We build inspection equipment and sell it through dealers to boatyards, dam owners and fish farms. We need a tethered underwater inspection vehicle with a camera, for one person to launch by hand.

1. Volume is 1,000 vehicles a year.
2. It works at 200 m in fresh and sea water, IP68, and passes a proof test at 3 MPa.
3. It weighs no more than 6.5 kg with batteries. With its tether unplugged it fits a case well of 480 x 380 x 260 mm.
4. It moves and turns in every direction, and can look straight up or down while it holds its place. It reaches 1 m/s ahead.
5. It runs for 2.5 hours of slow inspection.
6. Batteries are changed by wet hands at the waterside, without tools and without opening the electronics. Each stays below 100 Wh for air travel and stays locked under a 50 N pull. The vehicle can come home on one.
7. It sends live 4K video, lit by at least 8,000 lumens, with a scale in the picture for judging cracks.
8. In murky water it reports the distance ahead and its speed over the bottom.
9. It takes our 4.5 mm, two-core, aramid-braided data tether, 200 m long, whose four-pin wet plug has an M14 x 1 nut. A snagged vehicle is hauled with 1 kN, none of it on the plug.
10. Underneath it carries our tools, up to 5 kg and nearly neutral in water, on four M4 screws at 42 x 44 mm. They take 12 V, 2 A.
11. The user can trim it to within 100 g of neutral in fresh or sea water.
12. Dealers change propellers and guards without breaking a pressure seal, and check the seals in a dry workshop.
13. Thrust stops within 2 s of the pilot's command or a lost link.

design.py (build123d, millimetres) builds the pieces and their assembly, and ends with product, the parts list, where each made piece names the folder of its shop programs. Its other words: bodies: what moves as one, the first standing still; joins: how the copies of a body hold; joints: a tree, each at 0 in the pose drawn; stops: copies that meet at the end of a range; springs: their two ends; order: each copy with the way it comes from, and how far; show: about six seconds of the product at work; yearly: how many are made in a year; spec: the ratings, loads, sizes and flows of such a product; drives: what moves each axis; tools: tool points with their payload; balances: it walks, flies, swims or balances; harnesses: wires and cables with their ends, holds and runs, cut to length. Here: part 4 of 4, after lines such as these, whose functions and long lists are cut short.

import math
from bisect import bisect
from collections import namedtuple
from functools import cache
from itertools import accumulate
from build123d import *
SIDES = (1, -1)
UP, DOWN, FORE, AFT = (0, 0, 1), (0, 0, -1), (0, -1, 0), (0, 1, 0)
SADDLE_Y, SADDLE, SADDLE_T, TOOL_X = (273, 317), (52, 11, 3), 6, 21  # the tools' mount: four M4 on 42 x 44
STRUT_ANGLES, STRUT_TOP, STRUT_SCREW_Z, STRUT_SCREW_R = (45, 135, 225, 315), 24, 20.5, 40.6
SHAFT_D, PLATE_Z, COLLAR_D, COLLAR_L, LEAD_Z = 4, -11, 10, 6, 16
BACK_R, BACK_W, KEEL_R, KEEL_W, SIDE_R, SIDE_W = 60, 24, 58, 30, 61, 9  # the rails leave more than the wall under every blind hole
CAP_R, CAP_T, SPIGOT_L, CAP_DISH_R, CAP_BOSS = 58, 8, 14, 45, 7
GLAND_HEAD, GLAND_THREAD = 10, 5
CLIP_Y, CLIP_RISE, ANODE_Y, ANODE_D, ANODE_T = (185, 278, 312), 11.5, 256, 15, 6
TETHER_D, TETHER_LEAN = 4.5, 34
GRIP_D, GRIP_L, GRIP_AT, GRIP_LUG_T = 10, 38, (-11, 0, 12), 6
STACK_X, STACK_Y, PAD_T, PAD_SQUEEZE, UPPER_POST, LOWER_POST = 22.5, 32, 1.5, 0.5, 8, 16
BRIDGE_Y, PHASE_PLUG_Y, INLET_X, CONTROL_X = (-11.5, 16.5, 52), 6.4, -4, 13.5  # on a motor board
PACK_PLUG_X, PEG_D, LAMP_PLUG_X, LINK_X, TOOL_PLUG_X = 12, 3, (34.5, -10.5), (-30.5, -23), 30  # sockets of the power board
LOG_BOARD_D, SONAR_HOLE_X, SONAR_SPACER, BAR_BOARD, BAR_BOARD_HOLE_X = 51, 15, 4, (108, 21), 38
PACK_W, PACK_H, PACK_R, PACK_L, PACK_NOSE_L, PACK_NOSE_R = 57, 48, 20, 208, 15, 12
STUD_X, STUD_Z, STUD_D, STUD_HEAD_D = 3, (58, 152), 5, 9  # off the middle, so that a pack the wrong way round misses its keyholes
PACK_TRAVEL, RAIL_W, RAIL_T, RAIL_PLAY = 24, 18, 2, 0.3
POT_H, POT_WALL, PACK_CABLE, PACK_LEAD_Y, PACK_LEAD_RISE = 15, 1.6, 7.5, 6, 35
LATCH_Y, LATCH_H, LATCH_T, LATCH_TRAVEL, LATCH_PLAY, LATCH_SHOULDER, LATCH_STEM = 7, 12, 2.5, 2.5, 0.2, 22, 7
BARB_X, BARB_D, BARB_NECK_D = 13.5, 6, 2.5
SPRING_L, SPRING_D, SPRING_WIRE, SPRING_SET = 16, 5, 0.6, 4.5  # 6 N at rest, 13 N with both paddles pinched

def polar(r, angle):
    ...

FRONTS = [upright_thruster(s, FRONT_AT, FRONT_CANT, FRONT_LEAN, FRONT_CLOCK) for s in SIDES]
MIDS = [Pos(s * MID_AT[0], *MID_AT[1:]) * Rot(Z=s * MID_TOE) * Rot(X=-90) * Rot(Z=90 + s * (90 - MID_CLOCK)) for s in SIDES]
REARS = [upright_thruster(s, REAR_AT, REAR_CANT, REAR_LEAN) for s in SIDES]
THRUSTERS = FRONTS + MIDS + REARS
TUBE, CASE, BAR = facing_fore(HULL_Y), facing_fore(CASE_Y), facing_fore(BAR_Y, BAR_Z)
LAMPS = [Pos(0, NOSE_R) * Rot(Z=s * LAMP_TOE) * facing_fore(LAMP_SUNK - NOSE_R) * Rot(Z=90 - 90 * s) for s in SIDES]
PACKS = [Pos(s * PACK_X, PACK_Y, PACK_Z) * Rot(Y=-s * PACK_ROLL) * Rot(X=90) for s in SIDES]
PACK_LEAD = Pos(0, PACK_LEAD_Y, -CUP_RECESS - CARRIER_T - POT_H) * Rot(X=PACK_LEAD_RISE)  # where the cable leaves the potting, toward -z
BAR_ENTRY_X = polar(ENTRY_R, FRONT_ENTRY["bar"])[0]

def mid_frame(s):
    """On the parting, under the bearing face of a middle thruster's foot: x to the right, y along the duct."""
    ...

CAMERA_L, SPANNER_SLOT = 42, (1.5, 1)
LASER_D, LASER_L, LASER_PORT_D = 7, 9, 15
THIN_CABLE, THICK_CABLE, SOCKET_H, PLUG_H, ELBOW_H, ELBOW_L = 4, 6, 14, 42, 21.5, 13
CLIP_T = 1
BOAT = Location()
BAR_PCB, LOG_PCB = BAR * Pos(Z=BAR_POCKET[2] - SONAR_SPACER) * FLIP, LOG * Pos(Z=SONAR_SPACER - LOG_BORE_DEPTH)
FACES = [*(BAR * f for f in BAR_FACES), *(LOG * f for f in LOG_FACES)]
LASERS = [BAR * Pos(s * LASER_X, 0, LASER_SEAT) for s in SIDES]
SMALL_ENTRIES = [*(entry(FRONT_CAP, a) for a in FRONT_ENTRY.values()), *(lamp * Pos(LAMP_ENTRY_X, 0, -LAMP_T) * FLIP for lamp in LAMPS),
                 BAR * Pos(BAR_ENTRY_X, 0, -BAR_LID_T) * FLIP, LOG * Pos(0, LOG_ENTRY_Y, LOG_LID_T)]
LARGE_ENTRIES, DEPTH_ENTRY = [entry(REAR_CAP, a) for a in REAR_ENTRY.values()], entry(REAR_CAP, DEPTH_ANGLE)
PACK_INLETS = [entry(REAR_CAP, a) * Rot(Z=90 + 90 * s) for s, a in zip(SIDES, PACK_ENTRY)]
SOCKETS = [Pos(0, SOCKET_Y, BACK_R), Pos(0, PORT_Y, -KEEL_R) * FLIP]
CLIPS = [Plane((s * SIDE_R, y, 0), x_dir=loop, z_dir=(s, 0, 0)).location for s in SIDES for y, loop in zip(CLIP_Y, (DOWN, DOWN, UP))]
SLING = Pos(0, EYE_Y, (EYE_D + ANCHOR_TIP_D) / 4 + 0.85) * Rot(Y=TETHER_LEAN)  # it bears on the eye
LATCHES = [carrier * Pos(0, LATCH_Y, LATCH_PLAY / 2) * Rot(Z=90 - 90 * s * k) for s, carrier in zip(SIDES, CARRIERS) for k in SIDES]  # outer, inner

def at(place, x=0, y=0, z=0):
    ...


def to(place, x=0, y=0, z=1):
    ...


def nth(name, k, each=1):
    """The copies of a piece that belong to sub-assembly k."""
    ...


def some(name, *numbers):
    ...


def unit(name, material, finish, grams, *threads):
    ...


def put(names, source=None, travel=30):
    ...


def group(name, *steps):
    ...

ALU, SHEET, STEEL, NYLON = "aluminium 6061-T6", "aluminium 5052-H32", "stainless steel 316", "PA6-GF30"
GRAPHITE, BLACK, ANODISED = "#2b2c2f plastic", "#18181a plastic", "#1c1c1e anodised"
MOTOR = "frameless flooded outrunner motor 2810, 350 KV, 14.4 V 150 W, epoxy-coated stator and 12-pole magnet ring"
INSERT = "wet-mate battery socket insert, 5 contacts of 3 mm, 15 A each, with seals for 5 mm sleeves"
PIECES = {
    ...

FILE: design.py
    "Bush": unit("flanged plain bush 4 x 5.5 x 6, flange 9.5, plastic for use under water, swells under 0.1%", "PPS with solid lubricant", "dark grey plastic", 0.15),
    "Stator": unit(MOTOR, "electrical steel M270-35A", "copper", 40), "Magnet ring": unit(MOTOR, "mild steel S235", "blackened steel", 32),
    "Transducer": unit("piezoceramic transducer 700 kHz, 20 x 3 disc potted in polyurethane", "PC", "#333438 plastic", 10),
    "LED": unit("white power LED 7070, 6 V 3 A, 2,500 lm at 5,500 K", "ceramic", "#e6bb2e plastic", 0.3),
    "Laser": unit("sealed red laser module 5 V 5 mW", ALU, BLACK, 3),
    "Pack socket": unit(INSERT, "PBT-GF30", BLACK, 14), "Pin seal": unit(INSERT, "rubber NBR", "black rubber", 0.02),
    "Cell": unit("high-rate lithium-ion cell 21700, 3.6 V 4.8 Ah, 45 A, 8 milliohm, sleeved, with insulating ring", "steel DC01", "#3f7fbf plastic", 69),
}

AXES = [f"{pair} {side} thruster" for pair in ("front", "middle", "rear") for side in ("right", "left")]
HANDS = ["right", "left"]
PROPELLERS = [f"{HANDS[k % 2].title()} propeller-{k // 2 + 1}" for k in range(6)]
PACK_PIECES = {"Pack case": 1, "Pack tail": 1, "Pack nose": 1, "Pack seal": 2, "Pack screw": 4, "Stud": 2, "Barb": 2, "Relief valve": 1, "Pack socket": 1, "Pin seal": 5,
               "Pack board": 1, "Cell": 4, "Cell tab": 8, "Cell holder": 4, "Cell spacer": 1}
RELEASES = {hand: [f"{hand} {side} release" for side in ("outer", "inner")] for hand in HANDS}
BODIES, JOINS, JOINTS, STOPS, SPRINGS, ORDER = {"hull": ["Hull tube-1"]}, [], [], [], [], []

for k, (axis, t) in enumerate(zip(AXES, THRUSTERS)):
    n, out, back_way = k + 1, to(t), to(t, z=-1)
    BODIES[f"{axis} rotor"] = [*(f"{p}-{n}" for p in ("Magnet ring", "Rotor plate", "Shaft", "Collar", "Set screw")), PROPELLERS[k], *nth("Propeller screw", k, 2)]
    JOINTS.append({"name": axis, "type": "hinge", "on": "hull", "moves": f"{axis} rotor", "at": at(t), "axis": out})
    JOINS += [*([bush, f"Motor base-{n}", "press"] for bush in nth("Bush", k, 2)), [f"Stator-{n}", f"Motor base-{n}", "glue"],
              [f"Shaft-{n}", f"Rotor plate-{n}", "press"], [f"Rotor plate-{n}", f"Magnet ring-{n}", "glue"]]
    ORDER += [group(f"spindle {n}", put(f"Rotor plate-{n}"), put(f"Shaft-{n}", out, 12)),
              group(f"motor {n}", put(f"Motor base-{n}"), put(f"Bush-{2 * n - 1}", out, 45), put(f"Bush-{2 * n}", back_way, 10), put([f"Stator-{n}", f"Magnet ring-{n}"], back_way),
                    put(f"@spindle {n}", back_way, 50), put(f"Collar-{n}", out, 40), put(f"Set screw-{n}", to(t, 1, 0, 0), 20), put(PROPELLERS[k], back_way), put(nth("Propeller screw", k, 2), back_way, 10)),
              group(axis, put(f"Duct-{n}"), put(f"@motor {n}", out, 50), *(put(s, to(t, *polar(1, a), 0), 12) for s, a in zip(nth("Strut screw", k, 4), STRUT_ANGLES)),
                    put(f"Duct rim-{n}", out, 40), put(f"Lattice guard-{n}", out, 40), put(f"Motor cone-{n}", out, 20), put(nth("Cone screw", k, 2), out, 50),
                    put(f"Ring guard-{n}", back_way, 10), put(nth("Guard screw", k, 3), back_way, 12))]

for k, (hand, p, lamp) in enumerate(zip(HANDS, PACKS, LAMPS)):
    n, fore, aft, top = k + 1, to(p), to(p, z=-1), to(p, 0, 1, 0)
    cells, tabs, holders, screws = nth("Cell", k, 4), nth("Cell tab", k, 8), nth("Cell holder", k, 4), nth("Pack screw", k, 4)
    BODIES[f"{hand} pack"] = [c for name, each in PACK_PIECES.items() for c in nth(name, k, each)]
    for release, copy, latch in zip(RELEASES[hand], nth("Latch", k, 2), LATCHES[2 * k:]):
        BODIES[f"{release} latch"] = [copy]
        JOINTS.append({"name": release, "type": "slide", "on": "hull", "moves": f"{release} latch", "at": at(latch, BARB_X), "axis": to(latch, -1, 0, 0), "range": [0, LATCH_TRAVEL]})
        STOPS += [{"joint": release, "at": v, "between": [copy, f"Pin carrier-{n}"]} for v in (0, LATCH_TRAVEL)]
    JOINTS.append({"name": f"{hand} pack slide", "type": "slide", "on": "hull", "moves": f"{hand} pack", "at": at(p, STUD_X, PACK_H / 2, STUD_Z[0]), "axis": fore, "range": [0, PACK_TRAVEL],
                   "after": dict.fromkeys(RELEASES[hand], LATCH_TRAVEL), "holds_by": [f"Latch-{3 * k + 1}", f"Barb-{2 * k + 1}"]})
    STOPS += [{"joint": f"{hand} pack slide", "at": 0, "between": [f"Pack tail-{n}", f"Contact cup-{n}"]},
              {"joint": f"{hand} pack slide", "at": PACK_TRAVEL, "between": [f"Stud-{2 * n}", "Lower shell-1"]}]  # there the studs drop out of the keyholes
    ends = [[f"{release} latch", at(latch, SPRING_L / 2, 0, LATCH_T / 2)] for release, latch in zip(RELEASES[hand], LATCHES[2 * k:])]
    SPRINGS.append({"copy": f"Latch spring-{n}", "from": ends[0], "to": ends[1]})
    JOINS += [*([stud, f"Pack case-{n}", "weld"] for stud in nth("Stud", k, 2)), [f"Pack socket-{n}", f"Pack tail-{n}", "glue"], [f"Pack socket-{n}", f"Pack board-{n}", "solder"],
              *([tab, cells[i // 2], "weld"] for i, tab in enumerate(tabs)), *([tab, f"Pack board-{n}", "solder"] for tab in tabs), *([h, c, "glue"] for h, c in zip(holders, sorted(2 * cells))),
              *([f"Cell spacer-{n}", cell, "glue"] for cell in cells),
              *([led, f"Lamp board-{n}", "solder"] for led in nth("LED", k, 2)), [f"Lamp board-{n}", f"Lamp body-{n}", "glue"],  # heat-conducting epoxy
              [f"Reflector-{n}", f"Lamp board-{n}", "glue"], [f"Pin carrier-{n}", f"Contact cup-{n}", "glue"], [f"Pin potting-{n}", f"Pin carrier-{n}", "glue"],
              *([pin, f"Pin carrier-{n}", "glue"] for pin in nth("Contact pin", k, 5))]
    ORDER += [*(group(cell, put(cell), put(tabs[2 * i], aft, 10), put(tabs[2 * i + 1], fore, 10)) for i, cell in enumerate(cells)),
              group(f"cells {n}", put(f"Pack board-{n}"), *(put(f"@{cell}", top, 10) for cell in cells), put(f"Cell spacer-{n}", top, 10), *(put(holder, fore, 150) for holder in holders)),
              group(f"pack nose {n}", put(f"Pack nose-{n}"), put(f"Pack seal-{2 * n}", aft, 10)),
              group(f"pack case {n}", put(f"Pack case-{n}"), put(nth("Stud", k, 2), top, 10)),
              group(f"{hand} pack", put(f"Pack tail-{n}"), put([f"Pack socket-{n}", *nth("Pin seal", k, 5)], aft, 35), put([*nth("Barb", k, 2), f"Relief valve-{n}"], aft, 15),
                    put(f"Pack seal-{2 * n - 1}", fore, 15), put(f"@cells {n}", fore, 20),
                    put(f"@pack case {n}", fore, 200), put(f"@pack nose {n}", fore, 20), put(screws[::2], top, 10), put(screws[1::2], to(p, 0, -1, 0), 10)),
              group(f"carrier {n}", put(f"Pin carrier-{n}"), put(nth("Contact pin", k, 5), aft, 40), {"put": [f"Pin potting-{n}"], "in_place": "poured"}, put(nth("Latch", k, 2), fore, 25),
                    put(f"Latch spring-{n}", fore, 20), put(f"Cup face-{n}", fore, 20), put(nth("Latch screw", k, 2), fore, 15)),
              group(f"contacts {n}", put(f"Contact cup-{n}"), put(f"@carrier {n}", fore, 25)),
              group(f"emitters {n}", put(f"Lamp board-{n}"), put(nth("LED", k, 2), to(lamp), 10)),
              group(f"lamp {n}", put(f"Lamp body-{n}"), put(f"Small penetrator-{4 + n}", to(lamp, z=-1), 10), put(f"Test plug-{n}", to(lamp, z=-1), 10), put(f"@emitters {n}", to(lamp), 15),
                    *(put(f"{part}-{n}", to(lamp), 15) for part in ("Reflector", "Lamp seal", "Lamp glass", "Lamp cushion", "Lamp frame")),
                    put(f"Lamp bracket-{n}", to(lamp, z=-1), 20), put(nth("Lamp screw", k, 4), to(lamp, z=-1), 25))]

JOINS += [*([pad, "Tray-1", "glue"] for pad in (*nth("Gap pad", 0, 6), *nth("Skid pad", 0, 2), "Power pad-1")),
          ["Reader socket-1", "Main board-1", "solder"], ["Card reader-1", "Reader socket-1", "press"], ["Card guard-1", "Card reader-1", "glue"], ["Back float-1", "Upper shell-1", "glue"],
          ["Cheek float-1", "Chin float-1", "glue"], *([slab, "Back float-1", "glue"] for slab in ("Cheek float-2", "Flank float-1", "Flank float-2")),
          *([foam, "Lower shell-1", "glue"] for foam in ("Chin float-1", "Right bilge float-1", "Left bilge float-1")), ["Tail float-1", "Upper shell-1", "glue"],
          ["Tether sling-1", "Tether anchor-1", "linked"], *([f"Laser-{n}", "Bar housing-1", "glue"] for n in (1, 2)),
          *([f"Insert-{n}", "Upper shell-1" if n < 5 else "Lower shell-1", "press"] for n in range(1, 7)),  # the knurled inserts are set hot
          *([f"Transducer-{n}", f"Transducer ring-{n}", "glue"] for n in range(1, 8)), *([f"Transducer ring-{n}", "Bar housing-1" if n < 4 else "Log housing-1", "glue"] for n in range(1, 8))]


def transducers(*numbers):
    return [put(f"{part}-{n}", to(FACES[n - 1]), 15) for n in numbers for part in ("Transducer ring", "Transducer")]


ORDER += [
    group("bar lid", put("Bar lid-1"), put("Small penetrator-7", AFT, 10), put("Test plug-3", AFT, 10)),
    group("bar", put("Bar housing-1"), put(some("Laser", 1, 2), FORE), *transducers(1, 2, 3), put(some("Sonar spacer", 1, 2), AFT), put("Bar board-1", AFT), put(some("Sonar screw", 1, 2), AFT),
          put("Bar seal-1", AFT), put("@bar lid", AFT), put(nth("Lid screw", 0, 6), AFT)),
    group("log lid", put("Log lid-1"), put("Log seal-1", DOWN, 10), put("Small penetrator-8", UP, 10), put("Test plug-4", UP, 10)),
    group("log", put("Log housing-1"), *transducers(4, 5, 6, 7), put(some("Sonar spacer", 3, 4), UP, 40), put("Log board-1", UP, 40), put(some("Sonar screw", 3, 4), UP, 40), put("@log lid", UP)),
    group("computer", put("Main board-1"), put("Reader socket-1", DOWN)), group("reader", put("Card reader-1"), put("Card guard-1", DOWN)),
    group("front cap", put("Front cap-1"), put("Hull seal-1", AFT), put("Hull seal-2", AFT), put(nth("Small penetrator", 0, 4), FORE), put("Front frame-1", FORE, 60), put(some("Frame screw", 1, 2), FORE)),
    group("nose", put("Camera case-1"), put("Camera-1", AFT, 100), put("Lens ring-1", FORE), put("Window seal-1", FORE), put("Camera window-1", FORE),
          put("Window cushion-1", FORE), put("Bezel-1", FORE), put(nth("Bezel screw", 0, 4), FORE),
          *(put(f"@lamp {n}", (s, 0.5, 0), 60) for n, s in zip((1, 2), SIDES)), put(nth("Bracket screw", 0, 4), AFT, 15), put("Fascia-1", FORE), put(nth("Fascia screw", 0, 4), AFT, 22),
          put("Neck seal-1", AFT), put("@front cap", AFT), put(nth("Neck screw", 0, 4), AFT)),
    group("belly", put("Lower shell-1"), put(some("Insert", 5, 6), DOWN), put("@log", DOWN), put(nth("Log screw", 0, 4), UP),
          *(step for k, p in enumerate(PACKS) for step in (put(nth("Rail", k, 2), DOWN, 50), put(nth("Rail screw", k, 4), to(p, 0, -1, 0), 15), put(nth("Rail washer", k, 4), to(p, 0, 1, 0), 15),
                                                             put(nth("Rail nut", k, 4), to(p, 0, 1, 0), 15), put(f"@contacts {k + 1}", to(p, 0, -1, 0), 50), put(nth("Cup screw", k, 2), to(p, 0, 1, 0), 15))),
          put(["Chin float-1", "Right bilge float-1", "Left bilge float-1"], UP, 80), put("Cheek float-1", UP)),
    group("back", put("Upper shell-1"), put(nth("Insert", 0, 4), UP),
          put(["Back float-1", "Tail float-1"], DOWN, 120), put("Cheek float-2", DOWN), put(some("Flank float", 1, 2), DOWN, 50), put("@bar", FORE, 40), put(some("Bar washer", 1, 2), UP), put(some("Bar bolt", 1, 2), UP, 55)),
    put("Rear cap-1"), put("Hull seal-3", FORE), put("Hull seal-4", FORE), *(put(copy, AFT) for copy in (*nth("Large penetrator", 0, 6), "Pack inlet-1", "Pack inlet-2", "Depth sensor-1")),
    put("Tether anchor-1", AFT), put(nth("Anchor screw", 0, 4), AFT),
    put("Tray-1", FORE), put(some("Tray screw", 1, 2), FORE, 15), put(nth("Pad spacer", 0, 4), UP), put(nth("Gap pad", 0, 6), UP), put(some("Motor board", 1, 2), UP), put(nth("Stack screw", 0, 4), UP),
    *(put(f"Skid pad-{n}", (s, 0, 0)) for n, s in zip((1, 2), SIDES)), put("Power pad-1", DOWN),
    put(nth("Short standoff", 0, 4), DOWN), put("Power board-1", DOWN), put(nth("Long standoff", 0, 4), DOWN), put("@computer", DOWN), put(nth("Board screw", 0, 4), DOWN),
    group("tube", put("Hull tube-1"), put("Wet socket-1", UP), put("Wet socket-2", DOWN)), put("@tube", FORE, 230), put("Rear frame-1", AFT, 100), put(some("Cap screw", *range(5, 11)), AFT, 22),
    put("@nose", FORE, 45), put(nth("Cap screw", 0, 4), FORE, 22),
    put("Vent seal-1", UP), put("Vent riser-1", UP), put("@reader", DOWN, 50), put(some("Tool saddle", 1, 2), DOWN), put(nth("Saddle screw", 0, 4), DOWN),
    *(step for k, (s, t) in enumerate(zip(SIDES, FRONTS)) for step in (
        group(f"front drive {k + 1}", put(f"@{AXES[k]}"), put(f"Nut plate-{k + 1}", to(t), 20)), put(f"@front drive {k + 1}", to(t, -1, 0, 0), 60), put(nth("Foot screw", k, 3), to(t, z=-1), 15),
        *(put(nth(name, k, each), (s, 0, 0), 12) for name, each in (("Cable clip", 3), ("Clip screw", 3), ("Anode", 1), ("Anode screw", 1))))),
    put("@belly", DOWN, 90), put(some("Shell screw", 3, 4, 5, 6), DOWN), *({"put": [f"Pack plug-{n}"], "path": [[0, 8.5, 0], [s * 7, 0, 4], [0, 0, 110]]} for n, s in zip((1, 2), SIDES)),
    *(step for k, t in enumerate(REARS) for step in (put(f"@{AXES[4 + k]}", to(t), 50), put(nth("Rear foot screw", k, 3), to(t), 15))),
    put("@back", UP, 130), put(some("Shell screw", 1, 2), UP, 55), put(nth("Rim screw", 0, 8), DOWN, 50), put("Spine cover-1", UP), put(some("Spine fitting", 1, 2), UP),
    *(step for k, (s, hand, t) in enumerate(zip(SIDES, HANDS, MIDS)) for step in (
        group(f"middle drive {k + 1}", put(f"@{AXES[2 + k]}"), put(f"{hand.title()} bracket-1", to(t, 1, 0, 0), 40), put(nth("Middle foot screw", k, 3), to(t), 15)),
        put(f"@middle drive {k + 1}", to(mid_frame(s), s, 0, 0), 40), put(nth("Arm screw", k, 3), (s, 0, 0), 45))),
    {"put": ["Trim weight-1"], "path": [[0, 0, -20], [0, -70, 0]]}, put("Trim weight-2", DOWN, 70), put(some("Trim screw", 1, 2), DOWN, 90),
    put("Vent seal-2", UP), put("Vent cap-1", UP), put("Hatch seal-1", DOWN), put("Card hatch-1", DOWN), put("Port cap-1", DOWN), put(["Tether plug-1", "Plug body-1"], UP),
    put("Tether grip-1", to(SLING)), {"put": ["Tether sling-1"], "in_place": "tied"},
    *({"put": [f"@{hand} pack"], "path": [to(p, z=PACK_TRAVEL), to(p, 0, -60, 0)],  # the barbs' cones push the latches aside
       "aside": {copy: to(latch, -LATCH_TRAVEL, 0, 0) for copy, latch in zip(nth("Latch", k, 2), LATCHES[2 * k:])}} for k, (hand, p) in enumerate(zip(HANDS, PACKS))),
]


# Supply rails
#   VBUS 12 to 16.8 V, 36 A: two packs of 18 A, each through its own high-side switch, a 20 A fuse and an ideal diode (harnesses "pack", "inlet");
#     each pack reports its current and warmth on its own DATA line, and the main board throttles to suit. An empty bay's pins are dead
#   +12 V 2 A, tool port (buck-boost), and +5 V 2.5 A, main board, camera and sonars: converters on the power board (harnesses "Tool port", "Link")
#   +16 V for the pings, +9 V and +3.3 V: made on each board that uses them
# Drivers and inputs
#   six thrusters, 7.4 A and 13 A at the peak: one bridge each, with its own shunt and 10 A fuse, on the two motor boards (harnesses "thruster", "motor supply", "motor control");
#     sensorless, braked electrically
#   two lamps of two LEDs in series, 3 A: the power board's drivers (harnesses "lamp"); dimmed to a tenth while the depth sensor reads air
#   camera on USB, depth sensor on I2C, bar with compass and log on CAN, tether on the modem: the main board (the harnesses of those names); transducers and lasers: the bar's and log's boards
# Stop: the pilot's lock button, or one second without the link, drops ARM; the motor boards' controllers lose their supply and every bridge opens
def here(x, y, z):
    return at(BOAT, x, y, z)


def socket(board, number, **more):
    return {"board": board, "ref": f"J{number}", **more}


def lead(copy, place, z=0, pitch=1):
    return {"on": copy, "by": "lead", "at": at(place, z=z), "out": to(place, z=-1), "row": to(place, 1, 0, 0), "pitch": pitch}


def penetrator(size, number):
    return {"Small": SMALL_ENTRIES, "Large": LARGE_ENTRIES}[size][number - 1]


def potted(size, number):
    place = penetrator(size, number)
    return {"by": f"{size} penetrator-{number}", "at": at(place, z=(GLAND_HEAD - GLAND_THREAD) / 2), "along": to(place)}


def stripped(size, number, depth=CAP_T + 4):
    """The jacket ends in the dry, behind its penetrator."""
    place = penetrator(size, number)
    return {"by": "strip", "at": at(place, z=-depth), "along": to(place, z=-1)}


def clipped(number):
    return {"by": f"Cable clip-{number}", "at": at(CLIPS[number - 1], CLIP_RISE, 0, THICK_CABLE / 2 + CLIP_T), "along": list(AFT), "after": f"Cable clip-{number}"}


def coupler(side, out, mate):
    """Half of a plug pair beside the camera's neck, where a shell parts from the hull."""
    return {"by": "M5 4", "at": here(side * 62, 68, side * 12), "out": [side * out, 0, 0], "mates": f"{mate}.a"}


def service_loop(x, z, end=176):
    """Slack that lies along the boards, so that the nose stands a hand's breadth off the tube while its leads are plugged."""
    return [here(x + math.copysign(dx, x) * k, y, z) for k, dx, y in ((1, 6, 150), (1, 0, end), (-1, 6, 150))]


def pin_to_pin(size, *cores):
    return [[net, f"a.{n}", f"b.{n}", f"{size} {colour}", amps] for n, (net, colour, amps) in enumerate(cores, 1)]


def harness(name, after, a, b, runs, wires, **holds):
    return {"name": name, "after": after, "ends": {"a": a, "b": b}, "holds": holds, "runs": runs, "wires": wires}


def wet_harness(name, after, a, b, runs, size, d, cores, strip=None, crossed=False, **holds):
    """One round cable, filled so that no water creeps along it, from a to b; or to the end of its jacket, from where its cores go on to b."""
    cable = {"kind": f"{len(cores)}x{size} water-blocked PUR cable", "d": d, "from": "a", "to": "strip" if strip else "b",
             "cores": [[net.split(">")[0] if strip else net, str(len(cores) + 1 - n if crossed else n), str(n), colour, amps] for n, (net, colour, amps) in enumerate(cores, 1)]}
    wires = [[net, f"strip.{n}", f"b.{n}", f"{size} mm2 {colour}", amps] for n, (net, colour, amps) in enumerate(cores, 1) if strip]
    return {**harness(name, after, a, b, runs, wires, **holds), "ends": {"a": a, "b": b, **({"strip": strip} if strip else {})}, "cables": [cable]}


# The thrusters hang on their potted leads from the step at which these are plugged until they are screwed on
THREADED = {"fitted_in_place": True}
CAN = [("+5V", "red", 0.3), ("CANH", "yellow", 0.05), ("CANL", "green", 0.05), ("GND", "black", 0.3)]
TO_STRIP = (GLAND_HEAD - GLAND_THREAD) / 2 + CAP_T + 4
HARNESSES = []

for k, (s, hand) in enumerate(zip(SIDES, HANDS)):
    n, motor_board, pack, lamp = k + 1, f"Motor board-{k + 1}", PACKS[k], LAMPS[k]
    front, middle, rear = THRUSTERS[k::2]
    routes = [([110, at(front, 46, 0, LEAD_Z), here(s * 62, 136, 10), here(s * 65, 160, 0), "c1", 94, "c2", 165, here(s * 67, 310, -7), here(s * 66, 350, 8), here(s * 46, 378, 17)],
               [130, here(s * 27, 300, 31), here(s * 29, 265, 34), here(s * 26, 228, 36)], {"c1": clipped(3 * k + 1), "c2": clipped(3 * k + 2)}),
              ([145, at(middle, 44, 0, LEAD_Z), here(s * 70, 229, 26), here(s * 61, 250, 20), here(s * 58, 275, 12), "c1", 138, here(s * 58, 350, 27), here(s * 34, 379, 35)],
               [105, here(s * 11, 300, 38), here(s * 17, 258, 39)], {"c1": clipped(3 * k + 3)}),
              ([98, at(rear, 44, 0, LEAD_Z), here(s * 56, 376, -2)], [70, here(s * 33, 315, 16), here(s * 22, 292, 33)], {})]
    for i, (outside, inside, clips) in enumerate(routes):
        number, t = 2 * i + n, THRUSTERS[2 * i + k]
        HARNESSES.append(wet_harness(AXES[number - 1].capitalize(), "Board screw-4", lead(f"Stator-{number}", t * Pos(13, 0, LEAD_Z) * Rot(0, -90, 90)),
                                     socket(motor_board, 3 + i, keyed="by its length", **THREADED), [["a", *outside, "cap", TO_STRIP, "strip"], ["strip", *inside, "b"]], 1.0, THICK_CABLE,
                                     [(f"{phase}{i + 1}", colour, 7.4) for phase, colour in zip("WVU", ("blue", "white", "green"))], stripped("Large", number), cap=potted("Large", number), **clips))
    inlet, poles = PACK_INLETS[k], [*[("GND", "black", 9)] * 2, (f"DATA{n}", "white", 0.01), *[(f"PACK{n}", "red", 9)] * 2]
    HARNESSES += [
        wet_harness(f"{hand.title()} pack", f"Pin potting-{n}", {"on": f"Pin potting-{n}", "by": "mould", "at": at(pack * PACK_LEAD), "out": to(pack * PACK_LEAD, z=-1)},  # soldered to the pins under the resin
                    {"on": f"Pack inlet-{n}", "drawn": f"Pack plug-{n}", "by": "M12 power 5", "at": at(inlet, ELBOW_L, 0, SOCKET_H + ELBOW_H), "out": to(inlet), "exit": to(inlet, 1, 0, 0), "after": f"Pack plug-{n}", **THREADED},
                    [["a", 120, here(s * 58, 318, -39), here(s * 53, 350, -35), "b"]], 1.3, PACK_CABLE, poles, crossed=True),  # the plus is on pins 1 and 2 of the pack, and on 4 and 5 of the plug
        harness(f"{hand.title()} inlet", "Board screw-4", lead(f"Pack inlet-{n}", inlet, -7.5), socket("Power board-1", n, keyed="by its place", amps=13, **THREADED), [["a", 50, "b"]], pin_to_pin("AWG16 PTFE", *poles)),  # Mini-Fit Plus
        harness(f"{hand.title()} motor supply", "Board screw-4", socket("Power board-1", 2 + n, keyed="both alike"), socket(motor_board, 1), [["a", 45, here(s * STACK_X + INLET_X, 128, 2), "b"]],
                pin_to_pin("AWG12 silicone", ("GND", "black", 22), ("VBUS", "red", 22))),
        harness(f"{hand.title()} motor control", "Board screw-4", socket("Main board-1", 1 + n, keyed="by its place"), socket(motor_board, 2), [["a", 60, here(s * STACK_X + CONTROL_X, 136, -8), "b"]],
                pin_to_pin("AWG28 silicone", ("GND", "black", 0.02), ("ARM", "orange", 0.01), *((f"SHOT{3 * k + i}>SHOT{i}", "white", 0.01) for i in (1, 2, 3)), (f"AMPS{n}>AMPS", "grey", 0.01))),
        wet_harness(f"{hand.title()} lamp", "@front cap", socket(f"Lamp board-{n}", 1, out=to(lamp, z=-1), after=f"@emitters {n}"), socket("Power board-1", 4 + n, keyed="both alike", **THREADED),
                    [["a", 8.7, "body", 80, "cap", TO_STRIP, "strip"], ["strip", 150, *service_loop(s * 33, 25), "b"]], 0.14, THIN_CABLE,
                    [(f"A>LED{n}A", "red", 1.5), ("K>GND", "blue", 1.5)] * 2, stripped("Small", n), body=potted("Small", 4 + n), cap=potted("Small", n))]

HARNESSES += [
    harness("Link", "Board screw-4", socket("Power board-1", 7), socket("Main board-1", 1), [["a", 42, here(sum(LINK_X) / 2, 302, -17), "b"]],
            pin_to_pin("AWG26 silicone", *[("+5V", "red", 1.25)] * 2, *[("GND", "black", 1.25)] * 2, ("DIM", "white", 0.01), ("DATA1", "grey", 0.01), ("DATA2", "violet", 0.01), *CAN[1:3])),
    harness("Depth sensor", "Board screw-4", lead("Depth sensor-1", DEPTH_ENTRY, -CAP_T - 4), socket("Main board-1", 8), [["a", 65, "b"]],
            pin_to_pin("AWG28 silicone", ("+3V3", "red", 0.01), ("SCL", "green", 0.01), ("SDA", "white", 0.01), ("GND", "black", 0.01))),
    harness("Tether socket", "Board screw-4", lead("Wet socket-1", SOCKETS[0], -7.5, 2), socket("Main board-1", 7), [{"via": ["a", 115, here(10, 320, 18), here(30, 312, -6), "b"], "cover": "twisted"}],
            pin_to_pin("AWG26 silicone", ("LINE_A", "white", 0.1), ("LINE_B", "blue", 0.1))),
    harness("Tool port", "Board screw-4", lead("Wet socket-2", SOCKETS[1], -7.5, 1.5), socket("Power board-1", 8), [["a", 135, here(12, 256, -38), here(30, 296, -33), here(38, 308, -18), "b"]],
            pin_to_pin("AWG24 silicone", ("TOOL", "red", 2), ("GND", "black", 2), *CAN[1:3])),
    harness("Camera", "@front cap", lead("Camera-1", CASE, -CAMERA_L), socket("Main board-1", 4), [{"via": ["a", 225, here(0, 108, 0), here(-14, 130, -30), *service_loop(-18, -37), here(-9, 135, -32), "b"], "cover": "twisted"}],
            pin_to_pin("AWG28 silicone", ("+5V", "red", 0.4), ("USB_DM", "white", 0.02), ("USB_DP", "green", 0.02), ("GND", "black", 0.4))),
    wet_harness("Bar lead", "Sonar screw-2", coupler(1, -1, "Bar tail"), socket("Bar board-1", 1, **THREADED),
                [["a", 85, here(BAR_ENTRY_X + 6, 73, 22), here(BAR_ENTRY_X, 77, 48), "lid", 7.7, "strip"], ["strip", 60, at(BAR_PCB, 32, 3, 7.5), at(BAR_PCB, 26, -7, 7.5), "b"]], 0.14, THIN_CABLE, CAN,
                stripped("Small", 7, GLAND_THREAD + 0.2), lid={**potted("Small", 7), "after": "@bar lid"}),
    wet_harness("Bar tail", "@front cap", coupler(1, 1, "Bar lead"), socket("Main board-1", 5, keyed="one bus", **THREADED),
                [["a", 170, here(106, 66, 0), here(90, 66, -14), here(50, 76, -6), here(24, 80, 24), "cap", TO_STRIP, "strip"], ["strip", 195, *service_loop(11, 38), here(4, 128, 10), here(10, 130, -24), "b"]], 0.14, THIN_CABLE,
                [("+5V>SONARS", *CAN[0][1:]), *CAN[1:]], stripped("Small", 3), cap=potted("Small", 3)),
    wet_harness("Log lead", "Sonar screw-4", coupler(-1, -1, "Log tail"), socket("Log board-1", 1, **THREADED),
                [["a", 80, here(-20, 71, -19), here(-4, 80, -38), "lid", 7.7, "strip"], ["strip", 55, at(LOG_PCB, 14, -15, 9), at(LOG_PCB, 12, -6, 9), "b"]], 0.14, THIN_CABLE, CAN,
                stripped("Small", 8, GLAND_THREAD + 0.2), lid={**potted("Small", 8), "after": "@log lid"}),
    wet_harness("Log tail", "@front cap", coupler(-1, 1, "Log lead"), socket("Main board-1", 6, keyed="one bus", **THREADED),
                [["a", 180, here(-106, 66, 0), here(-90, 66, 14), here(-50, 76, 6), here(-16, 80, -24), "cap", TO_STRIP, "strip"], ["strip", 145, *service_loop(14, -38)[::-1], here(17, 134, -32), "b"]], 0.14, THIN_CABLE,
                [("+5V>SONARS", *CAN[0][1:]), *CAN[1:]], stripped("Small", 4), cap=potted("Small", 4)),
    *(harness(f"Transducer {n}", f"Transducer-{n}", lead(f"Transducer-{n}", face), socket(board, 1 + channel, out=list(out)), [["a", 70, at(pcb, *slack, -SONAR_SPACER / 2), "b"]],
              pin_to_pin("AWG30 PTFE", (f"PIEZO{channel}", "red", 0.1), ("GND", "black", 0.1)))
      for n, (face, slack) in enumerate(zip(FACES, [(-9, 7), (-18, -7), (9, 7), (-6, 26), (-28, -6), (6, -26), (28, 6)]), 1)
      for board, pcb, channel, out in [("Bar board-1", BAR_PCB, n, FORE) if n < 4 else ("Log board-1", LOG_PCB, n - 3, DOWN)]),
    *(harness(f"Laser {n}", f"Laser-{n}", lead(f"Laser-{n}", laser, 2 - LASER_L), socket("Bar board-1", 4 + n, out=list(FORE)), [["a", 65, at(BAR_PCB, s * 44, -10, -2), at(BAR_PCB, s * 28, -8, -2), at(BAR_PCB, s * 43, -4, -2), "b"]],
              pin_to_pin("AWG30 PTFE", ("+5V", "red", 0.03), ("LASER_K", "black", 0.03))) for n, (s, laser) in enumerate(zip(SIDES, LASERS), 1)),
    {"name": "Tether", "after": "Plug body-1",
     "ends": {"plug": {"on": "Wet socket-1", "drawn": "Plug body-1", "by": "M12 4", "at": at(SOCKETS[0], z=SOCKET_H + PLUG_H), "out": list(UP)}, "reel": {"by": "open", "at": here(160, 424, 207), "out": [-1, 0, 0]}},
     "holds": {"grip": {"by": "Tether grip-1", "at": at(SLING * Pos(GRIP_AT), z=GRIP_L / 2), "along": to(SLING), "after": "Tether grip-1"}},
     "runs": [["plug", 250, here(12, 324, 131), here(26, 342, 116), here(24, 368, 92), here(4, 400, 62), here(-20, 416, 45), here(-32, 422, 26), here(-18, 423, 12),
               "grip", 240, here(43, 423, 91), here(57, 423, 125), here(79, 423, 162), here(113, 423, 191), "reel"]],
     "cables": [{"kind": "2x0.14 aramid tether cable, foamed PUR, yellow", "d": TETHER_D, "from": "plug", "to": "reel", "cores": [["LINE_A", "1", "1", "white", 0.1], ["LINE_B", "2", "2", "blue", 0.1]]}]},
]

TURNS = 1440
product = {
    "name": "Underwater inspection vehicle",
    "yearly": 1000,
    "pieces": PIECES,
    "bodies": BODIES,
    "joins": JOINS,
    "joints": JOINTS,
    "stops": STOPS,
    "springs": SPRINGS,
    # 350 KV gives 0.027 N m an ampere: 7.4 A rated, 13 A peak, 4,500 rpm on 14.4 V
    "drives": [{"joint": axis, "by": [f"Stator-{k + 1}", f"Magnet ring-{k + 1}"], "rated": 0.2, "peak": 0.35, "speed": 27000, "brake": False} for k, axis in enumerate(AXES)],
    "tools": [{"on": "Tool saddle-1", "at": here(0, SADDLE_Y[0], -KEEL_R - SADDLE_T), "payload_kg": 5}],
    "balances": True,
    "harnesses": HARNESSES,
    "order": ORDER,
    "show": [{"light": True, "seconds": 0.5},
             {"move": {axis: -TURNS * SIDES[k % 2] for k, axis in enumerate(AXES) if "middle" not in axis}, "seconds": 1.5, "steady": True},
             {"move": {axis: -2 * TURNS * SIDES[k % 2] for k, axis in enumerate(AXES)}, "seconds": 2, "steady": True},
             {"move": dict.fromkeys(RELEASES["right"], LATCH_TRAVEL), "seconds": 0.4}, {"move": {"right pack slide": PACK_TRAVEL}, "seconds": 0.7},
             {"move": {"right pack slide": 0}, "seconds": 0.7}, {"move": dict.fromkeys(RELEASES["right"], 0), "seconds": 0.3}],
    "spec": {"size": [345, 430, None], "grams": 6500, "volts": 14.4, "ip": 68, "run_hours": 2.5,
             "loads": [*({"on": f"Motor base-{n}", "newtons": 30, "way": to(t), "at": at(t, z=STRUT_TOP)} for n, t in zip((1, 3, 5), THRUSTERS[::2])),  # full thrust
                       {"on": "Tether anchor-1", "newtons": 1000, "way": to(SLING), "at": at(SLING)}]},  # hauled on when snagged
}
